**Heavy-payload six-axis industrial robot arm**

**Who needs it**
- Foundries and forges that move engine blocks, axle beams and hot castings between furnace, press and cooling line. Today they use cranes and two operators for each lift.

**What it must do**
- Carry 1,250 kg at the tool face, with a reach of 3,726 mm to the wrist centre.
- Serve stations all the way round, with no dead sector, and swing at 50°/s or faster with full load.
- Repeat a position within 0.1 mm.
- Run 20,000 h between overhauls.
- If control fails, stop the swing mechanically at full speed, load and reach (ISO 10218-1).

**Where it works**
- Floor-mounted, 5 to 45 °C, with dust, scale and splashes: IP65.
- The hand goes close to hot parts, so no cables or hoses may run on it.

**What it must fit**
- Tool face: ISO 9409-1 pattern on a 250 mm circle, eighteen M12 threads, 160 mm centring recess.
- Foundation plate: 1,400 mm square. Cable connections may overhang it at the rear.
- Our existing control cabinet, whose servo drives give 100 A peak each.
- Plant cranes: arm no heavier than 5,500 kg.

**Business**
- 150 a year.
- Build cost aim: €95,000 for the arm without its cabinet.

**Maker**
- An iron foundry with its own machine shop and assembly hall.
- No budget for permanent casting patterns. Gear-tooth grinding is bought outside.

**Design reasoning**

**What the stretched arm asks for**

The worst static case is the arm stretched level with the full load. I divide the reach into 650 mm from the swing axis to the shoulder, an 1,800 mm link, and a forearm of 1,250 mm forward and 255 mm up: 650 + 1,800 + 1,276 = 3,726 mm. The tool face lies 420 mm further out. About the shoulder, A2, the payload alone makes 1,250 × 9.81 × 3.5 = 43 kNm. Estimated masses of 1,000 kg for the links, 1,000 kg for the forearm with its drives and 470 kg for the wrist bring this to about 86 kNm.

For the swing, the payload's inertia is 1,250 × 4.15² = 21,500 kg·m², and with the arm about 38,500. At 60°/s that is 21 kJ, which the mechanical stop must absorb.

The cabinet's 100 A holds a 20 kW servomotor to 180 Nm peak; it lasts at 70 Nm. One such motor can't hold the shoulder, and a larger one would need new drives. I put two on the shoulder and two on the elbow. Through a cycloidal reducer of 221 and a 46/24 spur stage at 90 % efficiency, the pair gives 140 × 0.9 × 424 = 53 kNm lasting. That leaves over 30 kNm to be balanced.

**Balancing the shoulder**

A counterweight on a 0.8 m arm would need 34,000 / (9.81 × 0.8) = 4,300 kg, which breaks the mass limit. A coil spring with the same pull stores about 67 kJ; at some 200 J/kg it weighs over 300 kg. I choose a pulling cylinder with oil on the rod's side and nitrogen in two 4-litre accumulators, which I estimate at about 100 kg.

Bore 105 and rod 50 leave 6,695 mm². At 145 bar this pulls 97 kN with the links upright, where the line passes through A2 and makes no moment. With the links level, 205 bar gives 137 kN on a 248 mm lever, or 34 kNm. The drives keep 52 kNm.

The pull never reverses, so grease would not get between sliding faces. The front eye turns with the links and gets a spherical roller bearing. The rear eye only rocks and runs on PTFE fabric.

**Two links instead of one**

A single link beside the shoulder is cheaper. But A1's peak torque of 46 kNm reaches the stretched arm as a side moment, and a single link puts all of it on the reducer's main bearings. Two links, with hub faces 471 mm apart, turn it into a pair of forces of about 98 kN. The reducer sits on the far side. On the near side a pair of tapered roller bearings, 240 × 320 × 120, takes the balancer's overhung pull. I estimate up to 230 kN on its outer row, of about 510 rated.

The far link carries the drive torque and the near link the balancer's. As a plain box of 404 × 178 × 17 mm, the far link sees 28 MPa at 52 kNm; at the edge of its conduit port I estimate about 87 MPa. Forty-two M20 screws hold it to the reducer: at 190 kN each and friction 0.12 they carry 144 kNm, against a drive peak of 137. Those 5 % are less than the scatter of tightening by torque, so the joint may slip at peak, and so may the reducer's case on the column, whose 24 M20 screws have only 7 % to spare: friction-raising shims or a lower torque limit have to be worked out before these castings are made.

The elbow uses the same bearings, flanges, hubs, motor plates, pinions and centre wheels. Only its reducer differs, with ratio 167 and 45 kNm. It needs about 30 kNm and has 40. This sharing serves the cost aim, as do five equal main motors and three equal wrist motors.

**A hand without cables**

Motors on the wrist would be simple, but they would bring cables to the hot end and weight to the longest lever. I put the three wrist motors behind the elbow. Shafts run through the forearm; A5 and A6 continue as one shaft inside another, with mitre gears at the bend and a spur train to the tool's reducer. The price is coupled axes: A5 and A6 turn when A4 does, and the controller has to correct for it.

Bent square to the forearm, the payload asks 1,250 × 9.81 × 0.42 = 5.2 kNm. A4 gives 10.5 and A5 10.0. The A6 reducer is rated at 6 kNm, so the load's centre may lie 0.49 m off its axis.

**More than a full turn**

A1 has one main motor, a hollow reducer of 71 and a 4:1 spur stage. At 60°/s the motor runs at 2,840 rpm, and at peak torque the loaded arm reaches that speed in about 0.9 s.

The swing covers ±185°, so a fixed stop can't work: the column has to pass it. A dog on the column drags a pivoted lever in the base from one steel crush sleeve to the other. A sleeve Ø70 × 8 yields at π × 62 × 8 × 355 = 550 kN, so 21 kJ folds it by 38 mm of its 76 mm hollow length. It is renewed after a crash. A2, A3 and A5 meet polyurethane buffers or pads. A4 and A6 have no stop, as no cable passes them.

The harness rises through a 108 mm bore in A1 and twists over a free upright run. It loops into the near link, climbs inside it and arcs to the forearm. A second conduit crosses to the far link's motors behind a sheet-metal bridge.

**Castings without patterns**

At 150 a year, welded links would cost many hours of fitting and stress relief, and permanent patterns are excluded. Moulds of printed sand need no pattern and allow closed hollows, which keep the mass down. So base, column, links, arm housing, wrist body and swing housing are ductile iron, cored, with 3 mm of stock on machined faces. Links have nominal 17 mm walls, the forearm 16, the column 20. Clamping holes are drilled where each casting is held for milling, and those through which a gear room would leak are plugged.

Gears are hobbed or ball-milled from 16MnCr5 and hardened; an outside grinder finishes the teeth. Shafts are 42CrMo4, turned and ground. The gear cover and motor plates are milled aluminium, the collar halves cast aluminium, the brackets laser-cut and bent steel. Motors, reducers, bearings, seals, accumulators and plugs are bought.

Where an axis has two bearings, one of them is fitted with play, so that they line up before the screws are tightened. Both links' pilots are bored in one set-up each.

**Building and servicing it**

The A1 reducer goes under the column, then the base. The A2 reducer and support follow, then the far link. The forearm is built on a bench with its wrist and lifted in, and the near link closes the pair. The balancer goes on unpressurised, then the connector box and harness. Last come oil, nitrogen and mastering. Each motor comes off by four screws; the wrist motors leave their shafts at jaw couplings.

**Check against the brief**

- Reach: met, 3,726 mm.
- Payload: to be tested at 20 °C, narrowly missed at 5 °C. Stretched out at 20 °C, A2 has about 1.4 kNm to spare, which is less than the likely error in my estimated masses. Even if they hold, the load's centre may lie only some 0.1 m beyond the tool face. At 5 °C the nitrogen loses 5 % of its pressure, which costs 1.7 kNm, and the motors hold about 0.3 kNm more than their lasting torque. Before the arm is released for building, the balancer must pull harder, through larger accumulators with a higher charge; their size is still to be worked out, and with it the life of the eyes and the load on the near link's lug.
- Swing: met, ±185° and 60°/s.
- Repeatability: to be tested. The 0.3 mm of backlash at A2's centre wheel is worth 0.3 / 69 / 221 × 3,076 = 0.06 mm at the wrist when the load changes sides. The reducers' own lost motion comes on top, and each arc minute of it at A2 is worth 0.9 mm; its limit must be settled with their maker.
- Overhaul interval: to be tested. I estimate 28,000 h for the balancer's rear eye, the shorter-lived of the two. The lives of reducers, gears, main bearings and harness are still to be worked out from the plant's duty cycle.
- Mechanical stop: to be tested. It is sized for the full 21 kJ with the drive cut off; a motor that still pushes makes the sleeve fold further, and the lever stays under the dog for only 19° of its own swing. In those 19° the sleeve folds by about 55 mm and takes 30 kJ, while a motor pushing at 46 kNm through some 10° adds 8 kJ to the 21. The sleeve's 8 mm wall must grow, and lever, lugs, dog and the links' hubs must be worked out for the higher force before any of them is made.
- IP65: to be tested. Cable ports depend on packing fitted at assembly.
- Temperature: to be tested. I estimate about 320 bar after a fast full stroke at 45 °C, and the bursting disc opens at 350. That is 91 % of its setting, where 90 % is the usual limit, and a disc that opens in normal use would spray oil near hot castings. The larger accumulators must also keep this peak under 0.9 × 350 = 315 bar.
- No cables on the hand: met, as every cable ends at the wrist motors or before them.
- Tool face: met, with eighteen M12 threads on a 250 mm circle and a 160 mm recess.
- Foundation: met, with a foot 1,260 mm square. The connector box and its sockets overhang the foot by about 165 mm at the rear.
- Cabinet: met for current, at 100 A peak for each main motor. But eight motors need eight drives, and the brief doesn't say how many the cabinet has: the buyer must be asked, and any missing ones added.
- Mass: met. My sum of the pieces gives about 4,940 kg, somewhat over the 4,700 that the program states.
- Cost: not costed, so the €95,000 isn't shown; that takes quotes for the bought parts and a sum of our own hours and material. Shared joints, two motor types and pattern-free moulds serve it.

Other weak spots: the root of the balancer's lug on the near link is the casting's most worked place. Heavy lugs and pads on several castings need risers or chills to freeze sound. The drawn-out bellows passes the near link's rim by only about 8 mm. The changes to the balancer, the mechanical stop and A2's screwed joints called for above are not yet in the model: it still has the 4-litre accumulators with their lower charge, the sleeve's 8 mm wall, A2's full peak torque on joints without shims, and the lever, lugs, dog and hubs not yet worked out for the higher force.

design.py (build123d, millimetres) builds the pieces and their assembly, and ends with product, the parts list, where each made piece names the folder of its shop programs. Its other words: bodies: what moves as one, the first standing still; joins: how the copies of a body hold; joints: a tree, each at 0 in the pose drawn; stops: copies that meet at the end of a range; loops: pins that close a linkage; couples: gears, screws, belts and cables; followers: pushed along until they touch; cables: drawn only; order: each copy with the way it comes from, and how far; show: about six seconds of the product at work; stands: false if it is held, hung or bolted down; mounted: what a wall, door or bench holds; pushed: stays until it is moved on; yearly: how many are made in a year; spec: the ratings, loads, sizes and flows of such a product; drives: what moves each axis; tools: tool points with their payload; tolerances: datums, sizes and fits that matter, by piece. Part 1 of 6:

FILE: design.py
"""Heavy-payload six-axis industrial robot with two link arms: 1250 kg at a reach of 3726 mm."""
import functools
import math
from collections import namedtuple

from build123d import *


# ---------------------------------------------------------------- axes
SHOULDER_X, SHOULDER_Z = 650, 935
LINK = 1800
ARM_RISE, FOREARM = 255, 1250
HAND = 420
SHOULDER = Vector(SHOULDER_X, 0, SHOULDER_Z)
ELBOW = SHOULDER + Vector(0, 0, LINK)
WRIST = ELBOW + Vector(FOREARM, 0, ARM_RISE)
FRONT, REAR, FAR, NEAR, UP, DOWN = (1, 0, 0), (-1, 0, 0), (0, 1, 0), (0, -1, 0), (0, 0, 1), (0, 0, -1)

# ---------------------------------------------------------------- fits and standard sizes
STOCK = 3  # on the faces of a casting that are machined
LEAD = 1  # lead-in chamfer
PRESS = 0.016  # a pressed shaft over its hole
GRIP = 0.012  # a bearing's seat under its outer ring, N7
SHRINK = {25: 0.016, 38: 0.03, 45: 0.03, 50: 0.03, 60: 0.03, 85: 0.044, 170: 0.06}  # a shrink fit's bore under its nominal size
BOND = 0.03  # the play of a seat that is bonded with retaining compound
PLAY = 0.06  # a small pilot or running shaft under its hole
PILOT_PLAY = 0.08  # a reducer or motor plate under its bore
SUPPORT_PLAY = 0.2  # in the pilots of a support, and round the A5 case: where an axis has two bearings, they line up before the screws are tightened
CLAMP_HOLE = 9  # holes by which castings are screwed to the machine's table
PITCH = {4: 0.7, 6: 1, 8: 1.25, 10: 1.5, 12: 1.75, 16: 2, 20: 2.5}
CLEARANCE = {4: 4.5, 6: 6.6, 8: 9, 10: 11, 12: 13.5, 16: 17.5, 20: 22}
CAP_HEAD = {4: (7, 3), 6: (10, 5), 8: (13, 6), 10: (16, 8), 12: (18, 10), 16: (24, 14), 20: (30, 17)}  # ISO 4762: head, key
KEYS = {25: (8, 7, 4, 3.3), 38: (10, 8, 5, 3.3), 45: (14, 6, 4, 2.1), 50: (14, 6, 4, 2.1), 85: (22, 9, 5.5, 3.6), 170: (22, 9, 5.5, 3.6)}  # width, height, depth in shaft, in hub: DIN 6885, from 45 up its low form; the hollow 170 takes the key of the 85
DOWEL, DOWEL_SLOT = (12, 24), 2  # ISO 2338: one clocks each case and carrier of a reducer in a radial slot, so that an axis keeps its zero

# ---------------------------------------------------------------- base
FOOT, FOOT_CORNER, FOOT_TOP, PAD_HIGH, PAD_FROM = 1260, 270, 42, 12, 205
BASE_CONE = [(430, 326), (503, 160), (618, 38)]
BASE_WALL = 22
BASE_SEAT, BASE_RIM, BASE_RIM_R, BASE_UNDER, BASE_OPENING_R = 330, 338, 392, 290, 285
BASE_BOSS_R, BASE_BOSS_TOP, BASE_TOP = 468, 350, 384
FORK_ANGLES, FORK_SIZE, FORK_Z, FORK_BACK, FORK_WALL = (42, 138, -138, -42), (225, 90), 163, 385, 14
FEED_PAD_AT, FEED_PAD_R = 565, 40  # a lobe of the foot inside each fork pocket's sill, through which the casting is fed
ANCHORS, ANCHOR_HOLE, ANCHOR_SEAT = [(250, 560), (560, 250)], 33, 39
SNOUT_X, SNOUT_HALF, SNOUT_Z = -530, 185, (30, 322)
BOX_SHEET, BOX_HALF, BOX_Z, BOX_DEPTH, BOX_LEAN = 3, 192, (48, 382), 215, 4
BOX_SCREWS = [(y, z) for y in (-160, 160) for z in (90, 235)]
BOX_WINDOW, BOX_WINDOW_Z = (260, 110), 135
EARTH_POINT = (-595, 330, FOOT_TOP)

# ---------------------------------------------------------------- stops and zero marks
# A1 turns more than once round, so a dog on the column drags a lever in the base from one crush sleeve to the other.
STOP_PIVOT, STOP_PIN, STOP_FLOAT = (SNOUT_X + 28, 0, 235), (40, 110), 1
STOP_THICK, STOP_LONG, STOP_R, STOP_LEAN, STOP_SLEEVE_AT = 40, 245, 32, 30, 165
CRUSH_D, CRUSH_WALL, CRUSH_LONG, CRUSH_HEAD, CRUSH_ROOM = 70, 8, 90, 14, 8  # the room is for its folds
STOP_LUG_X, STOP_LUG_HALF, STOP_LUG_Y, STOP_LUG_FOOT, STOP_LUG_WALL = (SNOUT_X + 8, SNOUT_X + 86), 38, 262, 80, 28
DOG_R, DOG_TIP, DOG_WIDE, DOG_Z, DOG_POCKET = 520, 34, 92, (420, 500, 610), (18, 476, 590)  # a tooth whose flanks stand steeper than the lever; its pocket's half width, floor and roof
SMALL_BUFFER, STOP_PAD = (60, 50), (30, 6)
ELBOW_STOP_AT, ELBOW_STOP_LEAN, ELBOW_STOP_ANGLES = (195, 350, -355), 25, (76, -126)  # where the arm's buffers meet the far link's bevels, from A3
ELBOW_LUG_THICK = 66
WRIST_STOP_AT = (-225, -14, 97)
GAUGE_EAR, GAUGE_GAP = 14, 3  # the feeler of a gauge cartridge stands over its notch when the axis is at zero
LINK_GAUGE_R, LINK_GAUGE_Y, LINK_GAUGE_ANGLES = 335, 268, (180, 97)
A4_GAUGE_R, A4_GAUGE_ANGLE, A5_GAUGE_R, A5_GAUGE_ANGLE = 190, 128, 141, 212

# ---------------------------------------------------------------- rotating column
COLUMN_R, COLUMN_FOOT, COLUMN_SHOULDER, COLUMN_WALL = 432, 385, 550, 20
DECK_UNDER, DECK_TOP = 530, 556
TUB_ROWS = [(545, -355, 268, 410), (640, -356, 268, 500), (760, -398, 274, 560), (880, -465, 280, 560), (1020, -492, 280, 560), (1125, -492, 280, 560)]  # z, rear, half width, front
TUB_STEP_X, TUB_REAR_TOP, TUB_WAIST = -90, 1020, 256  # the near wall draws in behind the accumulators
TUB_NOTCH_Z = 978  # lets the cutter in to the deck
STAND_ANGLE, STAND_POCKET = 67, (330, 396, 22, 590)  # the blocks for a cable stand are cored from inside: radius from and to, half width, roof
BAND_R, BAND_Y = 318, 150
SHELF_Z, SHELF_Y, SHELF_X, LIP = (922, 948), -170, -370, (50, 20)  # a shelf inside the near and rear walls takes the counterbalancer's pull
LEDGE_Y = (-258, 272)
LEDGE_POCKETS = [(-236, -104), (-82, 112), (134, 250)]  # cored from below
BUFFER_D, BUFFER_HIGH, BUFFER_RADIUS, BUFFER_ANGLE, BUFFER_Y = 85, 75, 371, -25, (-213, 228)
A1_MOTOR_AT, A1_MOTOR_SEAT = (-180, 0), 562
TUBE_D, TUBE_BORE, TUBE_Z = 120, 108, (332, 560)  # rain runs off down the tube
DECK_PLUG = (0, 170, DECK_TOP)

# ---------------------------------------------------------------- shoulder and elbow, which share their pieces
DRUM_R, DRUM_NEAR, DRUM_FAR, DRUM_PILOT_R, DRUM_RELIEF_R = 292, -100, 215, 250, 298
DRUM_SCREW_R, DRUM_SCREWS = 268, 32
CASE_SCREWS, CASE_THREAD = 24, 20
SUPPORT_THICK, SUPPORT_GAP_ANGLE = 80, 39.375
DRUM_RIB_Y = (-24, -6)
JOURNAL_R, HUB_NEAR, HUB_FAR, HUB_PILOT, HUB_FLOOR = 190, -208, 263, 8, 40
HUB_R, NEAR_WELL_R, FAR_WELL_R, GEAR_ROOM_R = 232, 200, 219, 186
NEAR_RECESS_R, FAR_RECESS_R, WHEEL_WAY_R = 74, 104, 78  # the clamping holes lie in the recess of a hub's floor; the far link passes over the centre wheels
NEAR_HUB_PATTERN = [(r, group + a) for group in (0, 120, 240) for r, row in ((165, (-19.5, -6.5, 6.5, 19.5)), (130, (-16, 0, 16))) for a in row]
FAR_HUB_PATTERN = [(r, 360 * k / count) for r, count in ((165, 24), (130, 18)) for k in range(count)]  # these carry the torque
PLATE_Y, PLATE_THICK, PLATE_R, PLATE_PILOT, PLATE_SCREW_R, PLATE_TILT = 395, 30, 216, 6, 202, 72
PLATE_PLUG_R = 160
PLATE_SCREW_ANGLES = [side * a for side in (1, -1) for a in (38, 64, 90, 116, 142)]

# ---------------------------------------------------------------- links: z, then half width and |y| of the outer face, the widest line and the inner face
LINK_WALL = 17
CORE_HEEL = (-286, 118, 80)  # y, z and radius: the near link's hollow ends in a curve, so that the well's wall runs out smoothly under the counterbalancer's pull
NEAR_ROWS = [(0, 216, 440, 237, 330, 216, 272), (230, 198, 468, 238, 330, 218, 272), (480, 174, 484, 236, 338, 210, 280), (800, 164, 492, 226, 344, 200, 290),
             (1150, 162, 492, 220, 348, 196, 306), (1480, 174, 474, 228, 350, 206, 321), (1640, 198, 442, 235, 344, 214, 312), (1800, 208, 400, 237, 335, 214, 304)]  # the inner face is hollowed where the arm's conduit clip passes
FAR_ROWS = [(0, 224, 476, 238, 400, 212, 292), (230, 214, 518, 236, 410, 205, 305), (480, 196, 544, 224, 420, 188, 328), (800, 182, 544, 209, 420, 172, 342),
            (1150, 176, 516, 202, 404, 168, 338), (1480, 184, 474, 212, 380, 180, 315), (1640, 204, 440, 230, 360, 200, 300), (1800, 222, 415, 238, 350, 210, 292)]
LINK_PADS = [(10, 1488, 125, 48, 492), (12, 300, 125, 45, 486)]  # x, z, length, height, |y| of the face
LINK_LUGS = [(-40, 1330, 105, 32, 512), (-40, 1226, 105, 30, 512), (-40, 1158, 105, 30, 512), (-45, 1070, 32, 48, 506), (-42, 952, 105, 36, 506)]
HUB_BOSS, HUB_BOSS_SIZE = (-237, 47), (17, 10)  # y and angle on the near link's upper hub; radius, height
HUB_MARK, HUB_MARK_SIZE = (-228, 9), (16, 44, 3)  # y and angle on both hubs; width, length, height
NEAR_CAM_Y, FAR_CAM_Y = (-320, -180), (190, 350)
LEVER, LUG_R, LUG_Y, CLEVIS_Y = 255, 80, (-462, -292), (-408, -332)
LUG_BLEND = [(-305, -68), (-222, -88, 42), (-160, -165), (-150, -50), (-305, -50)]  # the inner ear's underside runs into the hub's rim in a curve
RIM_CUT_Y, LUG_RAMP = CLEVIS_Y[1] + 14, 55  # the rim is cut down for the rod, and the inner ear's face falls to it over this length
BRIDGE_Z, BRIDGE_HIGH, BRIDGE_X, BRIDGE_Y, BRIDGE_LEG, BRIDGE_SHEET = 490, 88, -95, (-274, 318), 125, 4
BRIDGE_SCREWS = [(BRIDGE_X + 95, BRIDGE_Z + dz) for dz in (-22, 22)]
BRIDGE_ARCH, BRIDGE_TAB = (-160, 250, 20), (BRIDGE_X + 40, BRIDGE_X + 68, 26)  # from, to, and how high
LINK_PORT_D, BRIDGE_PORT_X, MOTOR_PORT_X, MOTOR_PORTS = 86, -142, 90, (330, 1470)
FAR_PORT_X, FAR_PORT_SIZE = -134, (76, 96)  # the far link's port for the bridge's conduit is oval, and keeps off the corner that is in tension
PORT_BEAD = (60, 56, 150)  # radius, height from the bridge's seat, and run-out of the bead that thickens the wall inside, round that port
MOTOR_PORT_D, MOTOR_PORT_Y = 100, (523, 465)

# ---------------------------------------------------------------- arm housing, from A3
ARM_R, ARM_WALL, ARM_REAR, ARM_STEP, ARM_FRONT, ARM_STEP_R = 262, 16, -230, 710, 750, 252
ARM_CONE = [(208, -70), (252, 320), (ARM_R, ARM_STEP)]
BLOCK_HALF, BLOCK_Z = 258, (214, 450)
ARM_SEAM_X, ARM_SEAM_R = 540, 263
BULKHEAD = (548, 575)
SIDE_SHAFT_ANGLES, SHAFT_BOSS_R, SHAFT_WAY_R = {4: 157.5, 5: 18}, 37, 19
POST_X, POST_HALF = (-121, -101), 36  # the posts that carry the drive shafts' rear bearings
ARM_PLUG_X, ARM_PLUG_R, ARM_PLUG_ANGLES = 604, 268, (45, -45)
A4_SCREW_R, A4_FACE = 228, 850
A4_SCREW_ANGLES = [a for a in range(0, 360, 15) if a not in (15, 30, 150, 165)]
COLLAR_FRONT, COLLAR_HOLE_R, COLLAR_WALL, COLLAR_SCREW_X = 912, 147, 8, 826
COLLAR_TIE_X, COLLAR_TIE_Z = 850, 232  # the screws that tie the halves
COLLAR_SEAM = 0.4  # filled with flat sealant
ARM_PAD_Y, ARM_GLAND = -266, (385, -322, 315)
CLIP_SEATS, CLIP_WALL = [(135, -222, 416), (-173, -259, 315)], 4

# ---------------------------------------------------------------- wrist, from its centre
NECK_REAR, NECK_FLANGE, NECK_FLANGE_R, NECK_SCREW_R = A4_FACE - FOREARM, 32, 144, 128
NECK_ROWS = [(-372, -111, 111, 111, 104), (-310, -106, 100, 103, 88), (-240, -106, 78, 96, 66), (-150, -113, 77, 95, 52), (-90, -118, 77, 96, 46), (0, -119, 77, 117, 42)]  # x, y from, y to, half height, corner
HEAD_R, HEAD_NEAR, A5_FACE, A5_DISC_R, A5_DISC = 122, -122, 80, 185, 30
A5_PILOT_R, A5_PILOT_PLAY = 75, 0.02  # ground in line with the support bearing's seat, so that the reducer stands on that bearing's axis
A5_CARRIER_R, A5_CARRIER_ANGLES = 164, [side * a for side in (1, -1) for a in range(48, 133, 12)]
NECK_CLEAR, NECK_SWEEP = 99, 58  # the swing housing keeps this far from the neck's axis when it has closed on it to this angle
SWING_R, SWING_Y, A5_SCREW_R = 232, (86, 222), 216
CHEEK_Y, CHEEK_R, CHEEK_FLOOR, COVER_THICK, COVER_CHAMFER = (-206, -128), (100, 80), -174, 14, 3
NOSE_R, NOSE_X, A6_SCREW_R = 195, 290, 183
FLANGE_D, FLANGE_THICK, FLANGE_SCREW_R = 298, 35, 100
TOOL_CIRCLE, TOOL_PILOT, TOOL_PILOT_DEPTH, TOOL_HOLES = 250, 160, 10, 18  # ISO 9409-1-250-M12
CARTRIDGE_D, CARTRIDGE_END, CARTRIDGE_FLANGE, CARTRIDGE_SCREW_R = 130, -98, (170, 10), 76
SLEEVE_D, SLEEVE_Y, SLEEVE_FLANGE, SLEEVE_SCREW_R = 80, (64, 174), (110, 7), 47.5
SHIM_THICK = 1  # under each sleeve's flange; its thickness is picked to set the small mitre gears' backlash

# ---------------------------------------------------------------- gears and shafts
# After hardening, a gear grinder grinds the spur flanks and laps the mitre gears in pairs; the programs cut them to their finished size
MODULE, BACKLASH, MITRE_BACKLASH, TOOTH_LEAD = 3, 0.06, 0.08, 1.5  # off each tooth; the chamfer on the teeth's ends leads them into mesh
Gear = namedtuple("Gear", "teeth width bore backlash", defaults=(BACKLASH,))
# A centre wheel is cut thinner: its meshes have 0.3 of backlash and run free until the centres close by 0.41, more than the pilots of carrier, plate and motor add up to
MOTOR_PINION, CENTRE_WHEEL, A1_WHEEL = Gear(24, 40, 38), Gear(46, 35, 45, 0.24), Gear(96, 35, 170)
A4_WHEEL, A5_WHEEL, A6_GEAR = Gear(96, 28, 85), Gear(91, 28, 50), Gear(24, 28, 25)  # the A5 wheel passes the A4 pinion as the wrist goes on
SPUR_GEAR, IDLER_GEAR = Gear(30, 28, 25), Gear(30, 26, 47 - GRIP)
Bevel = namedtuple("Bevel", "module teeth face bore hub end recess_d recess_to")
LARGE_BEVEL, SMALL_BEVEL = Bevel(5, 24, 20, 50, 76, 94, 58, 64), Bevel(4, 18, 13, 25, 48, 60, 0, 0)
MOTOR_OFFSET = MODULE * (MOTOR_PINION.teeth + CENTRE_WHEEL.teeth) / 2
SIDE_WHEELS = {4: A4_WHEEL, 5: A5_WHEEL}
TOP_OFFSET = MODULE * A6_GEAR.teeth
TRAIN_STEP = MODULE * SPUR_GEAR.teeth
GEAR_PLANE, SPACER = {6: 584, 5: 619, 4: 657}, 4  # x from A3, by axis; a gear stands one spacer from its bearing
SHAFT_D, SHAFT_BODY_D, OUTER_SHAFT_D, OUTER_BODY_D, OUTER_SHAFT_BORE = 25, 30, 50, 55, 32  # gears and bearings stop on the step from end to body
B6005, B6205, B6010, B6016 = (25, 47, 12), (25, 52, 15), (50, 80, 16), (80, 125, 22)
INNER_NEEDLES, OUTER_NEEDLES, THRUST_NEEDLES = (SHAFT_BODY_D, 37, 16), (OUTER_BODY_D, 63, 20), (SHAFT_BODY_D, 47, SPACER)  # HK3016, HK5520, AXK3047 with its washers
DRIVE_SEAL, CROSS_SEAL, OUTER_SEAL = (SHAFT_BODY_D, 47, 7), (SHAFT_BODY_D, 42, 7), (OUTER_BODY_D, 72, 8)
COUPLING_D, COUPLING_HUB, COUPLING_GAP = 65, 35, 20  # jaw coupling of size 28
KEY_LONG, COUPLING_KEY = 22, 28
TRAIN_Y = 176
SHAFT_PLACES = {**{axis: tuple(Vector(MODULE * (SPUR_GEAR.teeth + SIDE_WHEELS[axis].teeth) / 2, 0).rotate(Axis.Z, angle))[:2] for axis, angle in SIDE_SHAFT_ANGLES.items()}, 6: (0, TOP_OFFSET)}

# ---------------------------------------------------------------- bought drives, each along z from its output face
Reducer = namedtuple("Reducer", "body flange_r flange front_r front back output_r bore input_d input_bore input_z seat rear_input ratio")  # seat: from the input's end to its shoulder
A1_REDUCER = Reducer(385, COLUMN_R, (-55, -19), 385, -12, -150, 375, TUBE_D, 170, 126, (-190, -70), A1_WHEEL.width, True, 71)
A3_REDUCER = Reducer(DRUM_PILOT_R, DRUM_R, (-48, -18), 245, -11, -203, JOURNAL_R, 0, 45, 0, (-196.9, 122), CENTRE_WHEEL.width, False, 167)
A2_REDUCER = A3_REDUCER._replace(back=-243, input_z=(-236.9, 122), ratio=221)  # the same flanges, with wider discs
A4_REDUCER = Reducer(200, 250, (-100, -70), 200, -5, -160, 150, 60, 85, OUTER_NEEDLES[1], (-193, -70), A4_WHEEL.width, True, 87)
A5_REDUCER = Reducer(200, SWING_R, (-175, -142), 200, -8, -175, 182, 0, 50, 0, (-168.9, 16), 40, False, 87)
A6_REDUCER = Reducer(170, NOSE_R, (-95, -50), 172, -6, -135, 170, 0, 25, 0, (-174, -70), 33, True, 161)
ANVIL_PORT, END_CAP = 42, (47, 4)  # in the back of the A2, A3 and A5 cases: an anvil carries the input shaft while its gear is pressed on, then a cap shuts the port
Motor = namedtuple("Motor", "side length flange pilot circle screw shaft_d shaft_long seat key rotor_d")
MAIN_MOTOR, WRIST_MOTOR = Motor(190, 335, 18, 180, 215, 12, 38, 80, MOTOR_PINION.width, 32, 120), Motor(170, 262, 16, 130, 190, 10, 25, 50, COUPLING_HUB, COUPLING_KEY, 108)
SOCKETS = {"power": (-36, 48), "resolver": (36, 34)}  # place across the motor, and from its rear
PLUGS = {"Main power plug": (40, 128), "Wrist power plug": (32, 128), "Resolver plug": (20, 84)}  # thread, length

# ---------------------------------------------------------------- counterbalancer, along z from its rear pin
REAR_PIN = Vector(-412, -370, SHOULDER_Z)
FRONT_PIN = Vector(SHOULDER_X - LEVER, REAR_PIN.Y, SHOULDER_Z)
PIN_D, PIN_BOSS_Y, PIN_DEPTH = 60, -337, 100
EYE_D, EYE_WIDE, EYE_RING_WIDE, EYE_SHANK, EYE_SHANK_D = 160, 60, 66, 92, 66
EYE_BALL_D, ROLLER_TRACK_D, ROLLER_WIDE, ROLLER_SHANK, ROLLER_BLEND = 84, 116, 46, 108, 50  # the front eye holds a bearing 22312, and blends into its shank from this angle
BARREL_D, BARREL_BORE, BARREL_Z, BARREL_THREADS = 120, 105, (114, 528), (108, 118)
BARREL_FLAT_Z, BARREL_FLAT_DEEP = (152, 196), 1.5
HEAD_D, HEAD_Z, HEAD_FLAT, NOSE_D, NOSE_END = 144, (470, 606), 64, 100, 634
ROD_D, ROD_THREAD, FINE_PITCH, EYE_NUT = 50, 48, 1.5, (65, 8)
PISTON_Z, PISTON_FLOOR, PISTON_HUB = (140, 182), 150, (66, 200)
BELLOWS_D, BELLOWS_Z, BELLOWS_FOLDS, BAND_WIDE = 124, (609, 682), 5, 12
BELLOWS_TAPER = 12  # off the radius over each of the two front folds, which pass the near link's rim
BLOCK_SIZE, BLOCK_AT, ACCUMULATOR_OFFSET, ACCUMULATOR_SIZE = (76, 76, 118), 564, 156, (170, 290)
SADDLE_AT, SADDLE_SIZE = 376, (32, 44)
BLOCK_SCREWS = [(u, v) for u in (-27, 27) for v in (-24, 24)]
KEEPER_THICK, KEEPER_TILT, KEEPER_SCREW = 8, 68, 10

# ---------------------------------------------------------------- cables
LOWER_CONDUIT_D, CONDUIT_D, THIN_CONDUIT_D, BRACKET_SHEET = 70, 56, 40, 5  # bores 62, 48 and 34
GLAND_THREADS, GLAND_HIGH, GUARD_D = {LOWER_CONDUIT_D: 80, CONDUIT_D: 63}, 46, 146
WELL_GLAND, WELL_FOOT_X = (-4, -398, 138), 26  # from each hub, toward the middle of the link
BOARD_SIZE, BOARD_Z, BOARD_LIFT = (240, 120), 282, 12
BOARD_HOLES = [(x, y) for x in (-114, 0, 114) for y in (-54, 54)]
RESOLVER_PLUGS = sorted((side * (21 + 26 * k), -50) for side in (1, -1) for k in range(4))
BOARD_PLUGS = {"data": (92, 32), "A1": RESOLVER_PLUGS[0], "harness": RESOLVER_PLUGS[2]}


# ================================================================ features
def cos(degrees):
    return math.cos(math.radians(degrees))


def sin(degrees):
    return math.sin(math.radians(degrees))


def about_x(x, r, angle, z=0):
    return Vector(x, r * cos(angle), z + r * sin(angle))


def about_y(y, r, angle):
    return Vector(r * cos(angle), y, r * sin(angle))


def about_z(z, r, angle):
    return Vector(r * cos(angle), r * sin(angle), z)


def spaced(count, first=0.0):
    return [first + 360 * k / count for k in range(count)]


def shrunk(d):
    return d - SHRINK.get(d, 0)


def stand(at, up, x=None):
    """A place whose z is up."""
    return Plane(origin=at, x_dir=x, z_dir=up).location


def outline(corners, plane=Plane.XY):
    """A closed wire through corners (u, v); with a third number, the corner is rounded from that far along both sides, with a negative one bevelled."""
    points, ends, edges = [Vector(c[0], c[1]) for c in corners], [], []
    for k, (p, c) in enumerate(zip(points, corners)):
        before, after = points[k - 1] - p, points[(k + 1) % len(points)] - p
        leg = min(abs(c[2]), 0.49 * before.length, 0.49 * after.length) if len(c) > 2 else 0
        ends.append((p + before.normalized() * leg, p + after.normalized() * leg, leg))
    for k, (start, end, leg) in enumerate(ends):
        if leg:
            edges.append(Edge.make_tangent_arc(start, points[k] - start, end) if corners[k][2] > 0 else Edge.make_line(start, end))
        edges.append(Edge.make_line(end, ends[(k + 1) % len(ends)][0]))
    return plane.location * Wire(edges)


def spun(corners, at=(0, 0, 0), up=UP, x=None):
    """A solid of revolution from corners (r, z)."""
    return stand(at, up, x) * Solid.revolve(Face(outline(corners, Plane.XZ)), 360, Axis.Z)


def ring(r0, r1, z0, z1, at=(0, 0, 0), up=UP):
    return spun([(r0, z0), (r1, z0), (r1, z1), (r0, z1)], at, up)


def boss(r, high, at, up, edge=4, draft=0):
    return spun([(0, 0), (r + draft, 0), (r, high, edge), (0, high)] if edge else [(0, 0), (r + draft, 0), (r, high), (0, high)], at, up)


def on_arc(*points):
    """Five even places on the arc through three points."""
    arc = Edge.make_three_point_arc(*[Vector(*p) for p in points])
    return [arc @ (k / 4) for k in range(5)]


def box(x0, x1, y0, y1, z0, z1, edge=0):
    solid = Solid.make_box(x1 - x0, y1 - y0, z1 - z0, Plane((x0, y0, z0)))
    return solid.fillet(edge, solid.edges()) if edge else solid


def slab(corners, y0, y1, edge=0):
    """Corners (x, z), from y0 to y1, with rounded rims."""
    solid = Solid.extrude(Face(outline(corners, Plane.XZ.offset(-y0))), Vector(0, y1 - y0, 0))
    return solid.fillet(edge, [e for e in solid.edges() if e.bounding_box().size.Y < 0.1]) if edge else solid


def oblong(u0, u1, v0, v1, corner):
    return [(u0, v0, corner), (u1, v0, corner), (u1, v1, corner), (u0, v1, corner)]


def racetrack(span, r):
    with BuildSketch() as track:
        SlotCenterToCenter(span, 2 * r)
    return track.sketch.face()


def smooth(rows, count):
    """Rows at even steps, on curves that pass through the given ones and never overshoot them."""
    steps = [math.hypot(b[0] - a[0], max(abs(v - u) for u, v in zip(a[1:], b[1:]))) for a, b in zip(rows, rows[1:])]
    rates = [[(v - u) / h for u, v in zip(a, b)] for a, b, h in zip(rows, rows[1:], steps)]
    slopes = [rates[0], *([2 * p * q / (p + q) if p * q > 0 else 0 for p, q in zip(a, b)] for a, b in zip(rates, rates[1:])), rates[-1]]
    out = []
    for i in range(count):
        s, k = i * sum(steps) / (count - 1), 0
        while k < len(steps) - 1 and s > steps[k]:
            s, k = s - steps[k], k + 1
        t, h = s / steps[k], steps[k]
        out.append([(1 + 2 * t) * (1 - t) ** 2 * a + t * (1 - t) ** 2 * h * p + t * t * (3 - 2 * t) * b + t * t * (t - 1) * h * q for a, b, p, q in zip(rows[k], rows[k + 1], slopes[k], slopes[k + 1])])
    return out


def lofted(section, rows, count, ruled=False):
    return Solid.make_loft([section(*row) for row in smooth(rows, count)], ruled)


def across_x(x, y0, y1, half, corner, z=0):
    return outline(oblong(y0, y1, z - half, z + half, corner), Plane.YZ.offset(x))


Bore = namedtuple("Bore", "at way d depth thread threaded pitch sink", defaults=(0, 0, 0, 0))


def drilled(at, way, d, depth, sink=0):
    return Bore(Vector(at), Vector(way), d, depth, sink=sink)


def tapped(at, way, thread, depth, pitch=0):
    pitch = pitch or PITCH[thread]
    return Bore(Vector(at), Vector(way), round(thread - pitch + 0.01, 1), math.ceil(depth + 2.5 * pitch), thread, depth, pitch)


def dowelled(at, way):
    """A reamed hole that holds half of a dowel."""
    return drilled(at, way, DOWEL[0], DOWEL[1] / 2)


@functools.cache
def hole_shape(d, depth, thread, threaded, sink):
    mouth = [(thread / 2, 0), (thread / 2, threaded), (d / 2, threaded)] if thread else [(sink / 2, 0), (d / 2, (sink - d) / 2)] if sink else [(d / 2, 0)]
    return spun([(0, 0), *mouth, (d / 2, depth), (0, depth + 0.3 * d)])


def holes(bores):
    return [stand(b.at, b.way) * hole_shape(b.d, b.depth, b.thread, b.threaded, b.sink) for b in bores]


# A round face, bore or spigot that is cut from a casting: "at" is the middle of its floor, "wall" the side that is cut too, "mouth" the height of the lead-in.
Seat = namedtuple("Seat", "name at up r0 r1 high wall mouth", defaults=("", 0))
# A plane face that is cut from a casting, between two corners of its floor.
Facing = namedtuple("Facing", "name corner opposite up high")
# A recess with round ends, between the middles of these on its floor.
Slot = namedtuple("Slot", "name start end up r high")


def face(name, at, up, r0, r1, high=STOCK):
    return Seat(name, Vector(at), Vector(up), r0, r1, high)


def bore(name, at, up, r, depth, r0=None):
    """A bore from its mouth at "at", with a lead-in; it is cut from r0 outward."""
    return Seat(name, Vector(at) - Vector(up) * depth, Vector(up), r - STOCK - 1 if r0 is None else r0, r, depth, "outer", depth)


def seats(cuts):
    solids = []
    for c in cuts:
        if isinstance(c, Facing):
            a, b = Vector(c.corner), Vector(c.opposite) + Vector(c.up) * (c.high + 1)
            solids.append(box(*(v for pair in zip(a, b) for v in sorted(pair))))
            continue
        if isinstance(c, Slot):
            solids.append(stand((c.start + c.end) / 2, c.up, c.end - c.start) * Solid.extrude(racetrack((c.end - c.start).length, c.r), Vector(0, 0, c.high + 1)))
            continue
        top = c.high + 1
        outer = [(c.r1, c.mouth - LEAD), (c.r1 + LEAD + 1, c.mouth + 1)] if c.wall == "outer" and c.mouth else [(c.r1, top)]
        inner = [(c.r0 - LEAD - 1, c.mouth + 1), (c.r0, c.mouth - LEAD)] if c.wall == "inner" and c.mouth else [(c.r0, top)]
        solids.append(spun([(c.r0, 0), (c.r1, 0), *outer, *inner], c.at, c.up))
    return solids


def machined(outer, room, cuts, bores):
    """A casting: its outer body less its cored rooms, its machined seats and its holes."""
    with BuildPart() as casting:
        add(outer)
        add(room, mode=Mode.SUBTRACT)
        add(seats(cuts) + holes(bores), mode=Mode.SUBTRACT)
    return casting.part


def sunk_clamp_hole(top, way, thick):
    """A clamping hole through a flange that is faced on both sides, sunk for the screw's head."""
    top, way = Vector(top), Vector(way)
    return [drilled(top - way * STOCK, way, 16, STOCK + 6), drilled(top + way * (thick + STOCK), -way, 16, STOCK + 6), drilled(top, way, CLAMP_HOLE, thick)]


# An ear for a gauge cartridge: it runs from "root" to "r" along "toward", and its underside, at "at", faces the notch.
Gauge = namedtuple("Gauge", "at up toward root r gap", defaults=(GAUGE_GAP,))


def gauge_ear(g):
    return stand(g.at, g.up, g.toward) * Solid.extrude(Face(outline([(g.root, -34), (g.r + 18, -18, 16), (g.r + 18, 18, 16), (g.root, 34)])), Vector(0, 0, GAUGE_EAR))


def gauge_hole(g):
    return tapped(Vector(g.at) + Vector(g.toward) * g.r + Vector(g.up) * GAUGE_EAR, -Vector(g.up), 12, GAUGE_EAR + 4)


def gauge_notch(g, frame=Location()):
    """In the piece that the ear faces; frame: where the ear's piece stands in it."""
    notch = frame * stand(Vector(g.at) + Vector(g.toward) * g.r - Vector(g.up) * g.gap, -Vector(g.up))
    return drilled(notch.position, notch.z_axis.direction, 3, 4, 8)


def notch_boss(notch, high, draft=5):
    return boss(14, high, notch.at + notch.way * high, -notch.way, 3, draft)


def buffer_hole(tip, way, high=SMALL_BUFFER[1]):
    """The seat of a buffer that points this way."""
    return tapped(Vector(tip) - Vector(way) * high, -Vector(way), 12, 21)


def motor_screws(motor):
    return [about_z(0, motor.circle / 2, a) for a in spaced(4, 45)]


# ================================================================ base
def corners_of(points):
    return [(sx * x, sy * y) for sx in (1, -1) for sy in (1, -1) for x, y in points]


def base_cone(wall=0):
    top, middle, skirt = [(r - wall, z - wall * 0.6) for r, z in BASE_CONE]
    floor = -30 if wall else FOOT_TOP - 10
    top = (top[0] + 14, BASE_UNDER - STOCK) if wall else top
    with BuildPart() as cone:
        with BuildSketch(Plane.XZ):
            with BuildLine():
                (Polyline if wall else Spline)(on_arc(top, middle, skirt))
                Polyline(skirt, (skirt[0], floor), (0, floor), (0, top[1]), top)
            make_face()
        revolve(axis=Axis.Z)
    return Rot(0, 0, 90) * cone.part


def fork_frame(angle):
    """The raised frame round a fork pocket."""
    inner = outline(oblong(-200, 200, 20, 268, 30), Plane.YZ.offset(390))
    mouth = outline(oblong(-152, 152, -112, 112, 26), Plane((578, 0, 136), x_dir=FAR, z_dir=(cos(18), 0, sin(18))))
    frame = Solid.make_loft([inner, mouth], ruled=True)
    return Rot(0, 0, angle) * frame.fillet(12, frame.faces().sort_by(Axis.X)[-1].edges())


def fork_pockets(wall=0):
    wide, high = FORK_SIZE
    return [Rot(0, 0, a) * Solid.extrude(Face(across_x(FORK_BACK - wall, -wide / 2 - wall, wide / 2 + wall, high / 2 + wall, 16 + wall, FORK_Z)), Vector(225, 0, 0)) for a in FORK_ANGLES]


def oil_bulge(wall=0):
    return Solid.make_loft([Wire.make_circle(r - wall, Plane((x, 0, z))) for x, z, r in ((440, 30 - 2 * wall, 172), (345, 318 - 2 * wall, 140))], ruled=True)


STOP_BOSSES = [about_z(BASE_BOSS_TOP, BASE_BOSS_R, middle + a) for middle in spaced(6, 30) for a in (-3.2, 3.2)]  # in pairs, for stops that limit A1
BASE_PLUG = (Vector(505, 0, 288), Vector(cos(24), 0, sin(24)))
A1_GAUGE = Gauge(about_z(BASE_TOP - 18, COLUMN_R + GAUGE_GAP, 105), about_z(0, 1, 105), UP, -95, 0)
STOP_MIDDLE = Vector(STOP_PIVOT) + Vector(STOP_THICK / 2, 0, 0)
CRUSH_SEATS = [tapped(STOP_MIDDLE + about_x(0, STOP_SLEEVE_AT, angle) - way * (STOP_R + CRUSH_LONG), -way, 8, 18) for side in (1, -1) for angle in [90 - side * STOP_LEAN] for way in [about_x(0, side, angle + 90)]]


def prism_x(corners, x0, x1):
    return Solid.extrude(Face(outline(corners, Plane.YZ.offset(x0))), Vector(x1 - x0, 0, 0))


def seat_edges(seat):
    """The side that a crush sleeve is on, and the low and high edge of its seat."""
    across = Vector(0, -seat.way.Z, seat.way.Y) * STOP_LUG_HALF
    return math.copysign(1, seat.at.Y), *sorted((seat.at + across, seat.at - across), key=lambda p: p.Z)


def stop_lug(seat):
    """The seat of a crush sleeve, and the buttress that leads its force into the cone."""
    side, low, high = seat_edges(seat)
    flank = [(side * STOP_LUG_Y, SNOUT_Z[1], 12), (side * STOP_LUG_Y, STOP_LUG_FOOT), (low.Y, STOP_LUG_FOOT)]
    return [prism_x([(low.Y, low.Z), (high.Y, high.Z, 4), *flank], *STOP_LUG_X), prism_x([(low.Y, SNOUT_Z[1]), *flank], STOP_LUG_X[1], -330)]


def casting_rests():
    """On these and on the gauge's ear the casting stands while its foot is milled."""
    return [boss(14, BASE_TOP - SNOUT_Z[1], (sum(STOP_LUG_X) / 2, side * (STOP_LUG_Y - 22), SNOUT_Z[1]), UP, 0, 2) for side in (1, -1)]


def lug_room(seat):
    """Each lug is cored from inside the base; its roof follows the seat."""
    side, low, high = seat_edges(seat)
    wall, inner, outer, roof = STOP_LUG_WALL, side * (SNOUT_HALF - 2 * BASE_WALL), side * (STOP_LUG_Y - STOP_LUG_WALL), SNOUT_Z[1] - STOP_LUG_WALL
    knee, eaves = low + seat.way * wall - (high - low) / 10, low + seat.way * wall + (high - low) / 3
    return prism_x([(inner, STOP_LUG_FOOT), (outer, STOP_LUG_FOOT), (outer, roof, 10), (eaves.Y, roof, 6), (knee.Y, knee.Z, 6), (inner, knee.Z)], STOP_LUG_X[0] + wall, -360)


def crush_room(seat):
    side, low, high = seat_edges(seat)
    corners = [(p.Y, p.Z) for p in (low, high, high - seat.way * CRUSH_LONG, low - seat.way * CRUSH_LONG)]
    return prism_x(corners, SNOUT_X - 10, STOP_MIDDLE.X + CRUSH_D / 2 + CRUSH_ROOM)


@functools.cache
def base_outer():
    half = FOOT / 2
    with BuildPart() as base:
        add(base_cone())
        add([*[fork_frame(a) for a in FORK_ANGLES], oil_bulge(), boss(BASE_RIM_R, BASE_RIM + STOCK - 300, (0, 0, 300), UP, 0, 2), boss(24, 30, BASE_PLUG[0] - BASE_PLUG[1] * 30, BASE_PLUG[1]),
             *[boss(21, BASE_BOSS_TOP + STOCK - 170, p - Vector(0, 0, BASE_BOSS_TOP - 170), UP, 0, 9) for p in STOP_BOSSES]])
        add(box(-700, SNOUT_X + 10, -BOX_HALF - 14, BOX_HALF + 14, 0, 400), mode=Mode.SUBTRACT)
        foot = Solid.extrude(Face(outline(oblong(-half, half, -half, half, FOOT_CORNER), Plane.XY.offset(PAD_HIGH))), Vector(0, 0, FOOT_TOP - PAD_HIGH))
        add([foot.fillet(7, foot.faces().sort_by(Axis.Z)[-1].edges()), box(SNOUT_X, -330, -SNOUT_HALF, SNOUT_HALF, *SNOUT_Z), *stop_lug(CRUSH_SEATS[0]), *stop_lug(CRUSH_SEATS[1]), *casting_rests(), gauge_ear(A1_GAUGE)])
        edge = half - 4
        pad = [(PAD_FROM, 500, 15), (500, PAD_FROM, 15), (edge, PAD_FROM, 15), (edge, 375), (edge - 66, 375, 15), (edge - 66, 425, 15), (edge - 12, 425), (edge - 42, 500, 30), (500, edge - 42, 45), (400, edge, 30), (PAD_FROM, edge, 15)]
        add([Solid.extrude(Face(outline([(sx * c[0], sy * c[1], *c[2:]) for c in pad], Plane.XY.offset(-STOCK))), Vector(0, 0, PAD_HIGH + STOCK)) for sx, sy in corners_of([(1, 1)])])
    return base.part


@functools.cache
def base_room():
    with BuildPart() as room:
        add([base_cone(BASE_WALL), oil_bulge(BASE_WALL), *map(lug_room, CRUSH_SEATS)])
        add(box(-700, SNOUT_X + BASE_WALL + 8, -BOX_HALF - 36, BOX_HALF + 36, -40, 400), mode=Mode.SUBTRACT)
        add([*[boss(62, 160, (x, y, -40), UP) for x, y in corners_of(ANCHORS)], *[boss(FEED_PAD_R, 160, about_z(-40, FEED_PAD_AT, a), UP) for a in FORK_ANGLES], *fork_pockets(FORK_WALL)], mode=Mode.SUBTRACT)
        add([ring(0, BASE_OPENING_R, 200, 380), *fork_pockets(), box(SNOUT_X + BASE_WALL + 8, -360, BASE_WALL - SNOUT_HALF, SNOUT_HALF - BASE_WALL, 70, BASE_UNDER - 6, 12)])
        add([ring(0, 48, FOOT_TOP + 1, BASE_BOSS_TOP + 10, (x, y, 0)) for x, y in corners_of(ANCHORS)])
        add(Solid.extrude(Face(across_x(SNOUT_X - 25, -BOX_WINDOW[0] / 2, BOX_WINDOW[0] / 2, BOX_WINDOW[1] / 2, 20, BOX_WINDOW_Z)), Vector(150, 0, 0)))
        add(box(STOP_PIVOT[0] + STOP_THICK, SNOUT_X + STOP_PIN[1], -50, 50, STOP_PIVOT[2] - 36, SNOUT_Z[1], 4), mode=Mode.SUBTRACT)  # carries the pin's inner end
        add(box(STOP_PIVOT[0] - STOP_FLOAT, STOP_PIVOT[0] + STOP_THICK + STOP_FLOAT, BASE_WALL - SNOUT_HALF + 1, SNOUT_HALF - BASE_WALL - 1, STOP_PIVOT[2] - 40, SNOUT_Z[1] + 20))  # guides the stop lever
        add([*map(crush_room, CRUSH_SEATS)])
    return room.part


A1_CARRIER_R = 330
A1_CARRIER_SCREWS, BASE_DOWELS = [about_z(BASE_UNDER, A1_CARRIER_R, a) for a in spaced(24, 7.5)], [dowelled((A1_CARRIER_R, 0, BASE_SEAT), DOWN)]
BASE_CUTS = [*[Facing("foot pad", (sx * (PAD_FROM - 5), sy * (PAD_FROM - 5), 0), (sx * FOOT / 2, sy * FOOT / 2, 0), DOWN, STOCK) for sx, sy in corners_of([(1, 1)])],
             Seat("screw seat", Vector(0, 0, BASE_UNDER), Vector(DOWN), BASE_OPENING_R - 2, 352, STOCK, "outer"),
             *[face("stop boss", p, UP, 0, 22) for p in STOP_BOSSES],
             face("rim", (0, 0, BASE_RIM), UP, BASE_OPENING_R - 2, BASE_RIM_R + 3),
             bore("A1 reducer seat", (0, 0, BASE_RIM), UP, A1_REDUCER.output_r, BASE_RIM - BASE_SEAT, BASE_OPENING_R - 2),
             *[Seat("anchor seat", Vector(x, y, ANCHOR_SEAT), Vector(UP), 0, 29, FOOT_TOP + 1 - ANCHOR_SEAT, "outer") for x, y in corners_of(ANCHORS)]]
BASE_CLAMPS = [drilled((x, y, FOOT_TOP), DOWN, CLAMP_HOLE, FOOT_TOP) for x, y in corners_of([(170, 608)])]
BASE_HOLES = [*[drilled((x, y, ANCHOR_SEAT), DOWN, ANCHOR_HOLE, 46) for x, y in corners_of(ANCHORS)],
              *[drilled((x, y, FOOT_TOP), DOWN, 24, 44) for x, y in corners_of([(512, 512)])],
              *[tapped((x, y, FOOT_TOP), DOWN, 20, 47) for x, y in corners_of([(405, 562)])],
              *[drilled(p, UP, CLEARANCE[20], 42) for p in A1_CARRIER_SCREWS],
              *[tapped(p, DOWN, 12, 24) for p in STOP_BOSSES],
              *[tapped((SNOUT_X, y, z), FRONT, 8, 15) for y, z in BOX_SCREWS],
              tapped(BASE_PLUG[0], -BASE_PLUG[1], 20, 16, 1.5), tapped(EARTH_POINT, DOWN, 8, 15), *CRUSH_SEATS, gauge_hole(A1_GAUGE)]
STOP_PIN_HOLE = drilled((SNOUT_X, *STOP_PIVOT[1:]), FRONT, STOP_PIN[0], STOP_PIN[1] + 2)


def make_base():
    return machined(base_outer(), base_room(), BASE_CUTS, [*BASE_CLAMPS, *BASE_HOLES, *BASE_DOWELS, STOP_PIN_HOLE])


STOP_LEVER_HOLE = drilled((0, 0, STOP_THICK), DOWN, STOP_PIN[0] + 0.5, STOP_THICK + 1)


def make_stop_lever():
    with BuildPart() as lever:
        with BuildSketch():
            with Locations((STOP_LONG / 2, 0)):
                SlotCenterToCenter(STOP_LONG, 2 * STOP_R)
        extrude(amount=STOP_THICK)
        add(holes([STOP_LEVER_HOLE]), mode=Mode.SUBTRACT)
    return lever.part


# ================================================================ the drum of A2 and A3
def drum_room(at, inside_r):
    """The hollow between the two seats, with a rib that takes the clamping holes."""
    r, (y0, y1) = DRUM_PILOT_R - STOCK, DRUM_RIB_Y
    return spun([(0, DRUM_NEAR - 40), (r, DRUM_NEAR - 40), (r, DRUM_NEAR + 48), (inside_r, DRUM_NEAR + 58, -6), (inside_r, y0, -6), (212, y0), (212, y1), (inside_r, y1, -6),
                 (inside_r, 120), (264, 140), (264, DRUM_FAR - 52), (r, DRUM_FAR - 45), (r, DRUM_FAR + 40), (0, DRUM_FAR + 40)], at, FAR)

def drum_reliefs(at, wall=0):
    """The room that the support flange, the reducer's flange and the hubs take on both sides of a drum."""
    return [boss(DRUM_RELIEF_R + wall, 400, Vector(at) + Vector(0, y + way * (wall - 400), 0), (0, way, 0), -2 - wall / 2) for y, way in ((DRUM_NEAR - STOCK, 1), (DRUM_FAR + STOCK, -1))]


def drum_cuts(at):
    sides = ((Vector(at) + Vector(0, DRUM_NEAR, 0), NEAR, 52), (Vector(at) + Vector(0, DRUM_FAR, 0), FAR, 52))
    return [cut for mouth, up, depth in sides for cut in (Seat("drum face", mouth, Vector(up), DRUM_PILOT_R - STOCK - 1, DRUM_R + 2, STOCK, "outer"), bore("drum pilot", mouth, up, DRUM_PILOT_R, depth))]


def support_angles(turn):
    """The support flange's screws; two places of the ring are left for its clamping holes."""
    return [turn + a for k, a in enumerate(spaced(DRUM_SCREWS)) if k % (DRUM_SCREWS // 2)]


CASE_ANGLES = spaced(CASE_SCREWS, 180 / CASE_SCREWS)


def drum_holes(at, turn):
    return [*[tapped(Vector(at) + about_y(DRUM_NEAR, DRUM_SCREW_R, a), FAR, CASE_THREAD, 35) for a in support_angles(turn)],
            *[tapped(Vector(at) + about_y(DRUM_FAR, DRUM_SCREW_R, a), NEAR, CASE_THREAD, 35) for a in CASE_ANGLES]]


def drum_clamps(at):
    return [drilled(Vector(at) + about_y(DRUM_RIB_Y[0], 228, a), FAR, CLAMP_HOLE, 20) for a in spaced(4, 45)]


def drum_dowel(at):
    return dowelled(Vector(at) + Vector(DRUM_SCREW_R, DRUM_FAR, 0), NEAR)


# ================================================================ rotating column
def tub_section(z, rear, half, front, wall=0):
    near, far = half - wall, half - 8 - wall
    return outline([(rear + wall, -near, 70 - wall), (20, wall - TUB_WAIST, 120), (270, -215 + wall, 60), (front - wall, -88 + wall, 40), (front - wall, 200 - wall, 30), (240, 206 - wall, 50), (20, far, 100), (rear + wall, far, 70 - wall)], Plane.XY.offset(z))


BUFFER_WAY = Vector(-sin(BUFFER_ANGLE), 0, cos(BUFFER_ANGLE))
BUFFER_SEATS = [SHOULDER + about_y(y, BUFFER_RADIUS, BUFFER_ANGLE) - BUFFER_WAY * BUFFER_HIGH for y in BUFFER_Y]
CAM_ANGLE, CAM_THICK, CAM_REAR_ANGLE = BUFFER_ANGLE + 101, 72, 41  # the links' cams meet the buffers a degree past each end of A2
REAR_BUFFER_ANGLE = CAM_ANGLE + CAM_REAR_ANGLE
REAR_BUFFER = buffer_hole(SHOULDER + about_y(BUFFER_Y[0], 352, REAR_BUFFER_ANGLE) + about_y(0, CAM_THICK, REAR_BUFFER_ANGLE + 90), about_y(0, 1, REAR_BUFFER_ANGLE - 90))
HUBS = (Vector(0, 0, 0), Vector(0, 0, LINK))
LINK_GAUGES = [Gauge(hub + Vector(0, LINK_GAUGE_Y, 0), FAR, about_y(0, 1, a), 215, LINK_GAUGE_R) for hub, a in zip(HUBS, LINK_GAUGE_ANGLES)]
A2_NOTCH, A3_NOTCH = gauge_notch(LINK_GAUGES[0], Pos(SHOULDER)), gauge_notch(LINK_GAUGES[1], Pos(0, 0, -LINK))
COLUMN_PORT, PORT_SIZE = (Vector(255, -220, 698), Vector(0.6, -0.8, 0)), (150, 132, 45)
PORT_CLAMP = tapped(COLUMN_PORT[0] - COLUMN_PORT[1] * 30 - Vector(0, 0, LOWER_CONDUIT_D / 2 + CLIP_WALL), DOWN, 8, 12)
DRUM_PLUG = (SHOULDER + about_y(35, BAND_R + 2, 21), about_y(0, 1, 21))


@functools.cache
def column_outer(ruled=False):
    seat, along = BUFFER_SEATS[0], about_y(0, 1, BUFFER_ANGLE)
    tip, root = seat + along * 56, seat - along * 90
    with BuildPart() as column:
        add(spun([(0, COLUMN_FOOT - STOCK), (COLUMN_R, COLUMN_FOOT - STOCK), (COLUMN_R, COLUMN_SHOULDER, -7), (300, 628, -16), (0, 628)], x=REAR))
        add(lofted(tub_section, TUB_ROWS, 28, ruled))
        add(slab([(-600, TUB_REAR_TOP), (TUB_STEP_X - 40, TUB_REAR_TOP, 30), (TUB_STEP_X + 20, 1135), (-600, 1135)], -320, 320), mode=Mode.SUBTRACT)
        add(Solid.extrude(Face(across_x(-520, -50, 50, 60, 30, TUB_NOTCH_Z + 60)), Vector(80, 0, 0)), mode=Mode.SUBTRACT)
        add(slab([(250, 545), (400, 545, 20), (440, 592, 40), (720, 596, 120), (tip.X - 16, tip.Z - 34, 14), (tip.X, tip.Z, 10), (root.X, root.Z), (520, 690), (380, 610, 40), (250, 590)], *LEDGE_Y, 8))
        add(slab([(700, 680), (seat.X + 20, seat.Z - 16), (SHOULDER_X + BAND_R - 22, 770, 50), (SHOULDER_X + BAND_R - 3, 900), (700, 900)], DRUM_NEAR + 8, BAND_Y - 6, 6))
        add(spun([(0, DRUM_NEAR - STOCK), (BAND_R, DRUM_NEAR - STOCK, -6), (BAND_R, BAND_Y, -5), (DRUM_R + 4, BAND_Y + 16), (DRUM_R + 4, DRUM_FAR + STOCK), (0, DRUM_FAR + STOCK)], SHOULDER, FAR, REAR))
        add(drum_reliefs(SHOULDER), mode=Mode.SUBTRACT)
        add(boss(76, 135 + STOCK, (REAR_PIN.X, PIN_BOSS_Y + 135, REAR_PIN.Z), NEAR, 0, 10))
        low, high = [REAR_BUFFER.at + about_y(0, r, REAR_BUFFER_ANGLE) for r in (-34, 36)]
        add([slab([(low.X, low.Z), (high.X, high.Z, 6), (high.X - 40, high.Z - 12, 20), (215, 1120, 20), (215, 1050), (350, 1050, 20)], BUFFER_Y[0] - 33, BUFFER_Y[0] + 33), notch_boss(A2_NOTCH, 75)])
        flank = [(DOG_TIP / 2, DOG_Z[0], 4), (DOG_WIDE / 2, DOG_Z[1], 12), (DOG_WIDE / 2, DOG_Z[2])]
        add(prism_x([*flank, *[(-y, *rest) for y, *rest in flank[::-1]]], COLUMN_R - 20, DOG_R))
        for side in (1, -1):  # sling tabs and the block for a cable stand
            add([spun([(0, 488), (112, 488, -4), (112, 512, -4), (0, 512)], about_z(0, 374, side * a)) for a in (57, 135)])
            add(Rot(0, 0, side * STAND_ANGLE) * box(300, 422, -48, 48, 530, 616, 12))
        add(Rot(0, 0, 29) * box(380, 436, -112, 112, 445, 585, 5))
        add([boss(46, 40, SHOULDER + Vector(20, 70, BAND_R - 28), UP, -3), boss(22, 22, DRUM_PLUG[0] - DRUM_PLUG[1] * 22, DRUM_PLUG[1], -2)])
    return column.part


@functools.cache
def column_room():
    r = A1_REDUCER.body - STOCK
    rows = [(DECK_TOP, *TUB_ROWS[0][1:]), *TUB_ROWS[1:-1], (1150, *TUB_ROWS[-1][1:])]
    with BuildPart() as room:
        add(lofted(functools.partial(tub_section, wall=COLUMN_WALL), rows, 9, ruled=True))
        add(slab([(388, 500), (390, 620, 24), (700, 624), (700, 500)], -300, 300), mode=Mode.SUBTRACT)
        add(slab([(370, 622), (540, 622), (540, 700), (370, 700)], -62, 172))
        add(ring(0, BAND_R + 1, -400, 400, SHOULDER, FAR), mode=Mode.SUBTRACT)
        add([box(-520, 120, -300, SHELF_Y, *SHELF_Z), box(-520, SHELF_X, -300, 300, *SHELF_Z), box(-520, TUB_STEP_X - 30, -300, LIP[0] - TUB_ROWS[-1][2], TUB_REAR_TOP - LIP[1], 1200)], mode=Mode.SUBTRACT)
        add([boss(58, 150, (REAR_PIN.X, PIN_BOSS_Y, REAR_PIN.Z), FAR, -8), boss(126, A1_MOTOR_SEAT + STOCK - 540, (*A1_MOTOR_AT, 540), UP, 0)], mode=Mode.SUBTRACT)
        add(spun([(0, 350), (r, 350), (r, 440), (404, 456), (404, DECK_UNDER, -12), (0, DECK_UNDER)]))
        add([ring(0, 67, 500, 600), ring(0, 44, 500, 600, (*A1_MOTOR_AT, 0)), ring(0, PIN_D / 2 - STOCK - 1, -20, 260, (REAR_PIN.X, PIN_BOSS_Y, REAR_PIN.Z), FAR)])
        tub = Solid.extrude(Face(tub_section(500, *TUB_ROWS[0][1:])), Vector(0, 0, 120))
        add(spun([(0, 515), (388, 515), (388, 544), (292, 602, -20), (0, 602)]) - tub - box(215, 500, -400, 400, 570, 700))
        r0, r1, half, roof = STAND_POCKET
        add([Rot(0, 0, side * STAND_ANGLE) * box(r0, r1, -half, half, 500, roof, 12) for side in (1, -1)])
        add([slab([(765, 560), (790, 640, 15), (880, 708, 15), (915, 690, 12), (925, 560)], y0, y1) for y0, y1 in LEDGE_POCKETS])
        add([slab([(455, 570), (470, 622, 12), (520, 626, 12), (560, 570)], y0, y1) for y0, y1 in (LEDGE_POCKETS[0], (212, LEDGE_POCKETS[-1][1]))])
        add([slab([(530, 570), (545, 630, 12), (650, 618, 40), (740, 634, 12), (750, 570)], 140, 198), slab([(835, 590), (835, 660, 10), (905, 738, 14), (930, 700, 10), (930, 590)], -60, 104)])
        add(prism_x(oblong(-DOG_POCKET[0], *DOG_POCKET, 12), COLUMN_R + 2, DOG_R + 10))
        wide, high, corner = PORT_SIZE
        add(stand(*COLUMN_PORT, UP) * Solid.extrude(Face(outline(oblong(-high / 2, high / 2, -wide / 2, wide / 2, corner), Plane.XY.offset(-50))), Vector(0, 0, 110)))
        add(boss(16, PORT_CLAMP.at.Z - DECK_UNDER - 10, (PORT_CLAMP.at.X, PORT_CLAMP.at.Y, DECK_UNDER + 10), UP, 0, 4), mode=Mode.SUBTRACT)
        add(drum_room(SHOULDER, 294))
    return room.part


SHOULDER_TURN, ELBOW_TURN = -SUPPORT_GAP_ANGLE, SUPPORT_GAP_ANGLE
A1_SCREW_R, A1_SCREW_ANGLES = 410, spaced(40, 1)
COLUMN_CUTS = [face("foot", (0, 0, COLUMN_FOOT), DOWN, A1_REDUCER.body - STOCK - 1, COLUMN_R + 2),
               bore("A1 reducer pilot", (0, 0, COLUMN_FOOT), DOWN, A1_REDUCER.body, 60),
               face("A1 motor seat", (*A1_MOTOR_AT, A1_MOTOR_SEAT), UP, 42, 128),
               bore("A1 motor pilot", (*A1_MOTOR_AT, A1_MOTOR_SEAT), UP, MAIN_MOTOR.pilot / 2, 5, 42),
               Seat("cable tube seal seat", Vector(0, 0, DECK_TOP - 12), Vector(UP), 65, 70, 22, "outer"),
               *drum_cuts(SHOULDER),
               face("balancer boss", (REAR_PIN.X, PIN_BOSS_Y, REAR_PIN.Z), NEAR, 0, 79),
               bore("balancer pin bore", (REAR_PIN.X, PIN_BOSS_Y, REAR_PIN.Z), NEAR, shrunk(PIN_D) / 2, PIN_DEPTH, PIN_D / 2 - STOCK - 2)]
DECK_CLAMPS = [drilled((x, y, DECK_TOP), DOWN, CLAMP_HOLE, 30) for x, y in ((-310, -140), (-260, 190), (110, -130), (130, 150))]
COLUMN_CLAMPS = drum_clamps(SHOULDER) + DECK_CLAMPS
COLUMN_HOLES = [*[tapped(about_z(COLUMN_FOOT, A1_SCREW_R, a), UP, 16, 28) for a in A1_SCREW_ANGLES],
                *[tapped(p + Vector(*A1_MOTOR_AT, A1_MOTOR_SEAT), DOWN, 12, 36) for p in motor_screws(MAIN_MOTOR)],
                *drum_holes(SHOULDER, SHOULDER_TURN),
                *[tapped(p, -BUFFER_WAY, 12, 21) for p in BUFFER_SEATS],
                *[tapped(about_z(COLUMN_FOOT + 18, COLUMN_R, a), -about_z(0, 1, a), 10, 16) for a in spaced(4, -12.5)],
                tapped(DRUM_PLUG[0], -DRUM_PLUG[1], 20, 32, 1.5), tapped(DECK_PLUG, DOWN, 20, 31, 1.5), REAR_BUFFER, A2_NOTCH, PORT_CLAMP]

COLUMN_DOWELS = [dowelled(about_z(COLUMN_FOOT, A1_SCREW_R, sum(A1_SCREW_ANGLES[:2]) / 2), UP), drum_dowel(SHOULDER)]


def make_rotating_column():
    return machined(column_outer(), column_room(), COLUMN_CUTS, COLUMN_CLAMPS + COLUMN_HOLES + COLUMN_DOWELS)


# ================================================================ links, from A2
def link_section(side, z, outer_half, outer, half, widest, inner_half, inner):
    """Flat faces with broad bevels; each face rises to a ridge at the parting, for draft."""
    right = [(outer_half, outer - outer_half / 45, 16), (half, widest, 22), (inner_half, inner + inner_half / 45, 14)]
    corners = [(0, outer), *right, (0, inner), *[(-x, y, r) for x, y, r in right[::-1]]]
    return outline([(c[0], side * c[1], *[r * min(1, half / 200) for r in c[2:]]) for c in corners], Plane.XY.offset(z))


def link_end(row, way, drop):
    """Rows that close a link round its hub; the outer face falls away by drop."""
    z, outer_half, outer, half, widest, inner_half, inner = row
    return [(z + way * half * sin(a), outer_half * cos(a), outer - drop * sin(a), half * cos(a), widest - drop * sin(a) / 4, inner_half * cos(a), inner) for a in (14, 28, 42, 55, 66, 75, 82)]


def link_body(side, rows, drops):
    return lofted(functools.partial(link_section, side), link_end(rows[0], -1, drops[0])[::-1] + rows + link_end(rows[-1], 1, drops[1]), 32)


def link_hollow(side, rows, z0, z1):
    w = LINK_WALL
    inside = [(z, a - 0.8 * w, b - w, c - 1.2 * w, d, e - 0.8 * w, f + w) for z, a, b, c, d, e, f in smooth(rows, 61) if z0 <= z <= z1]
    return lofted(functools.partial(link_section, side), inside, 8)
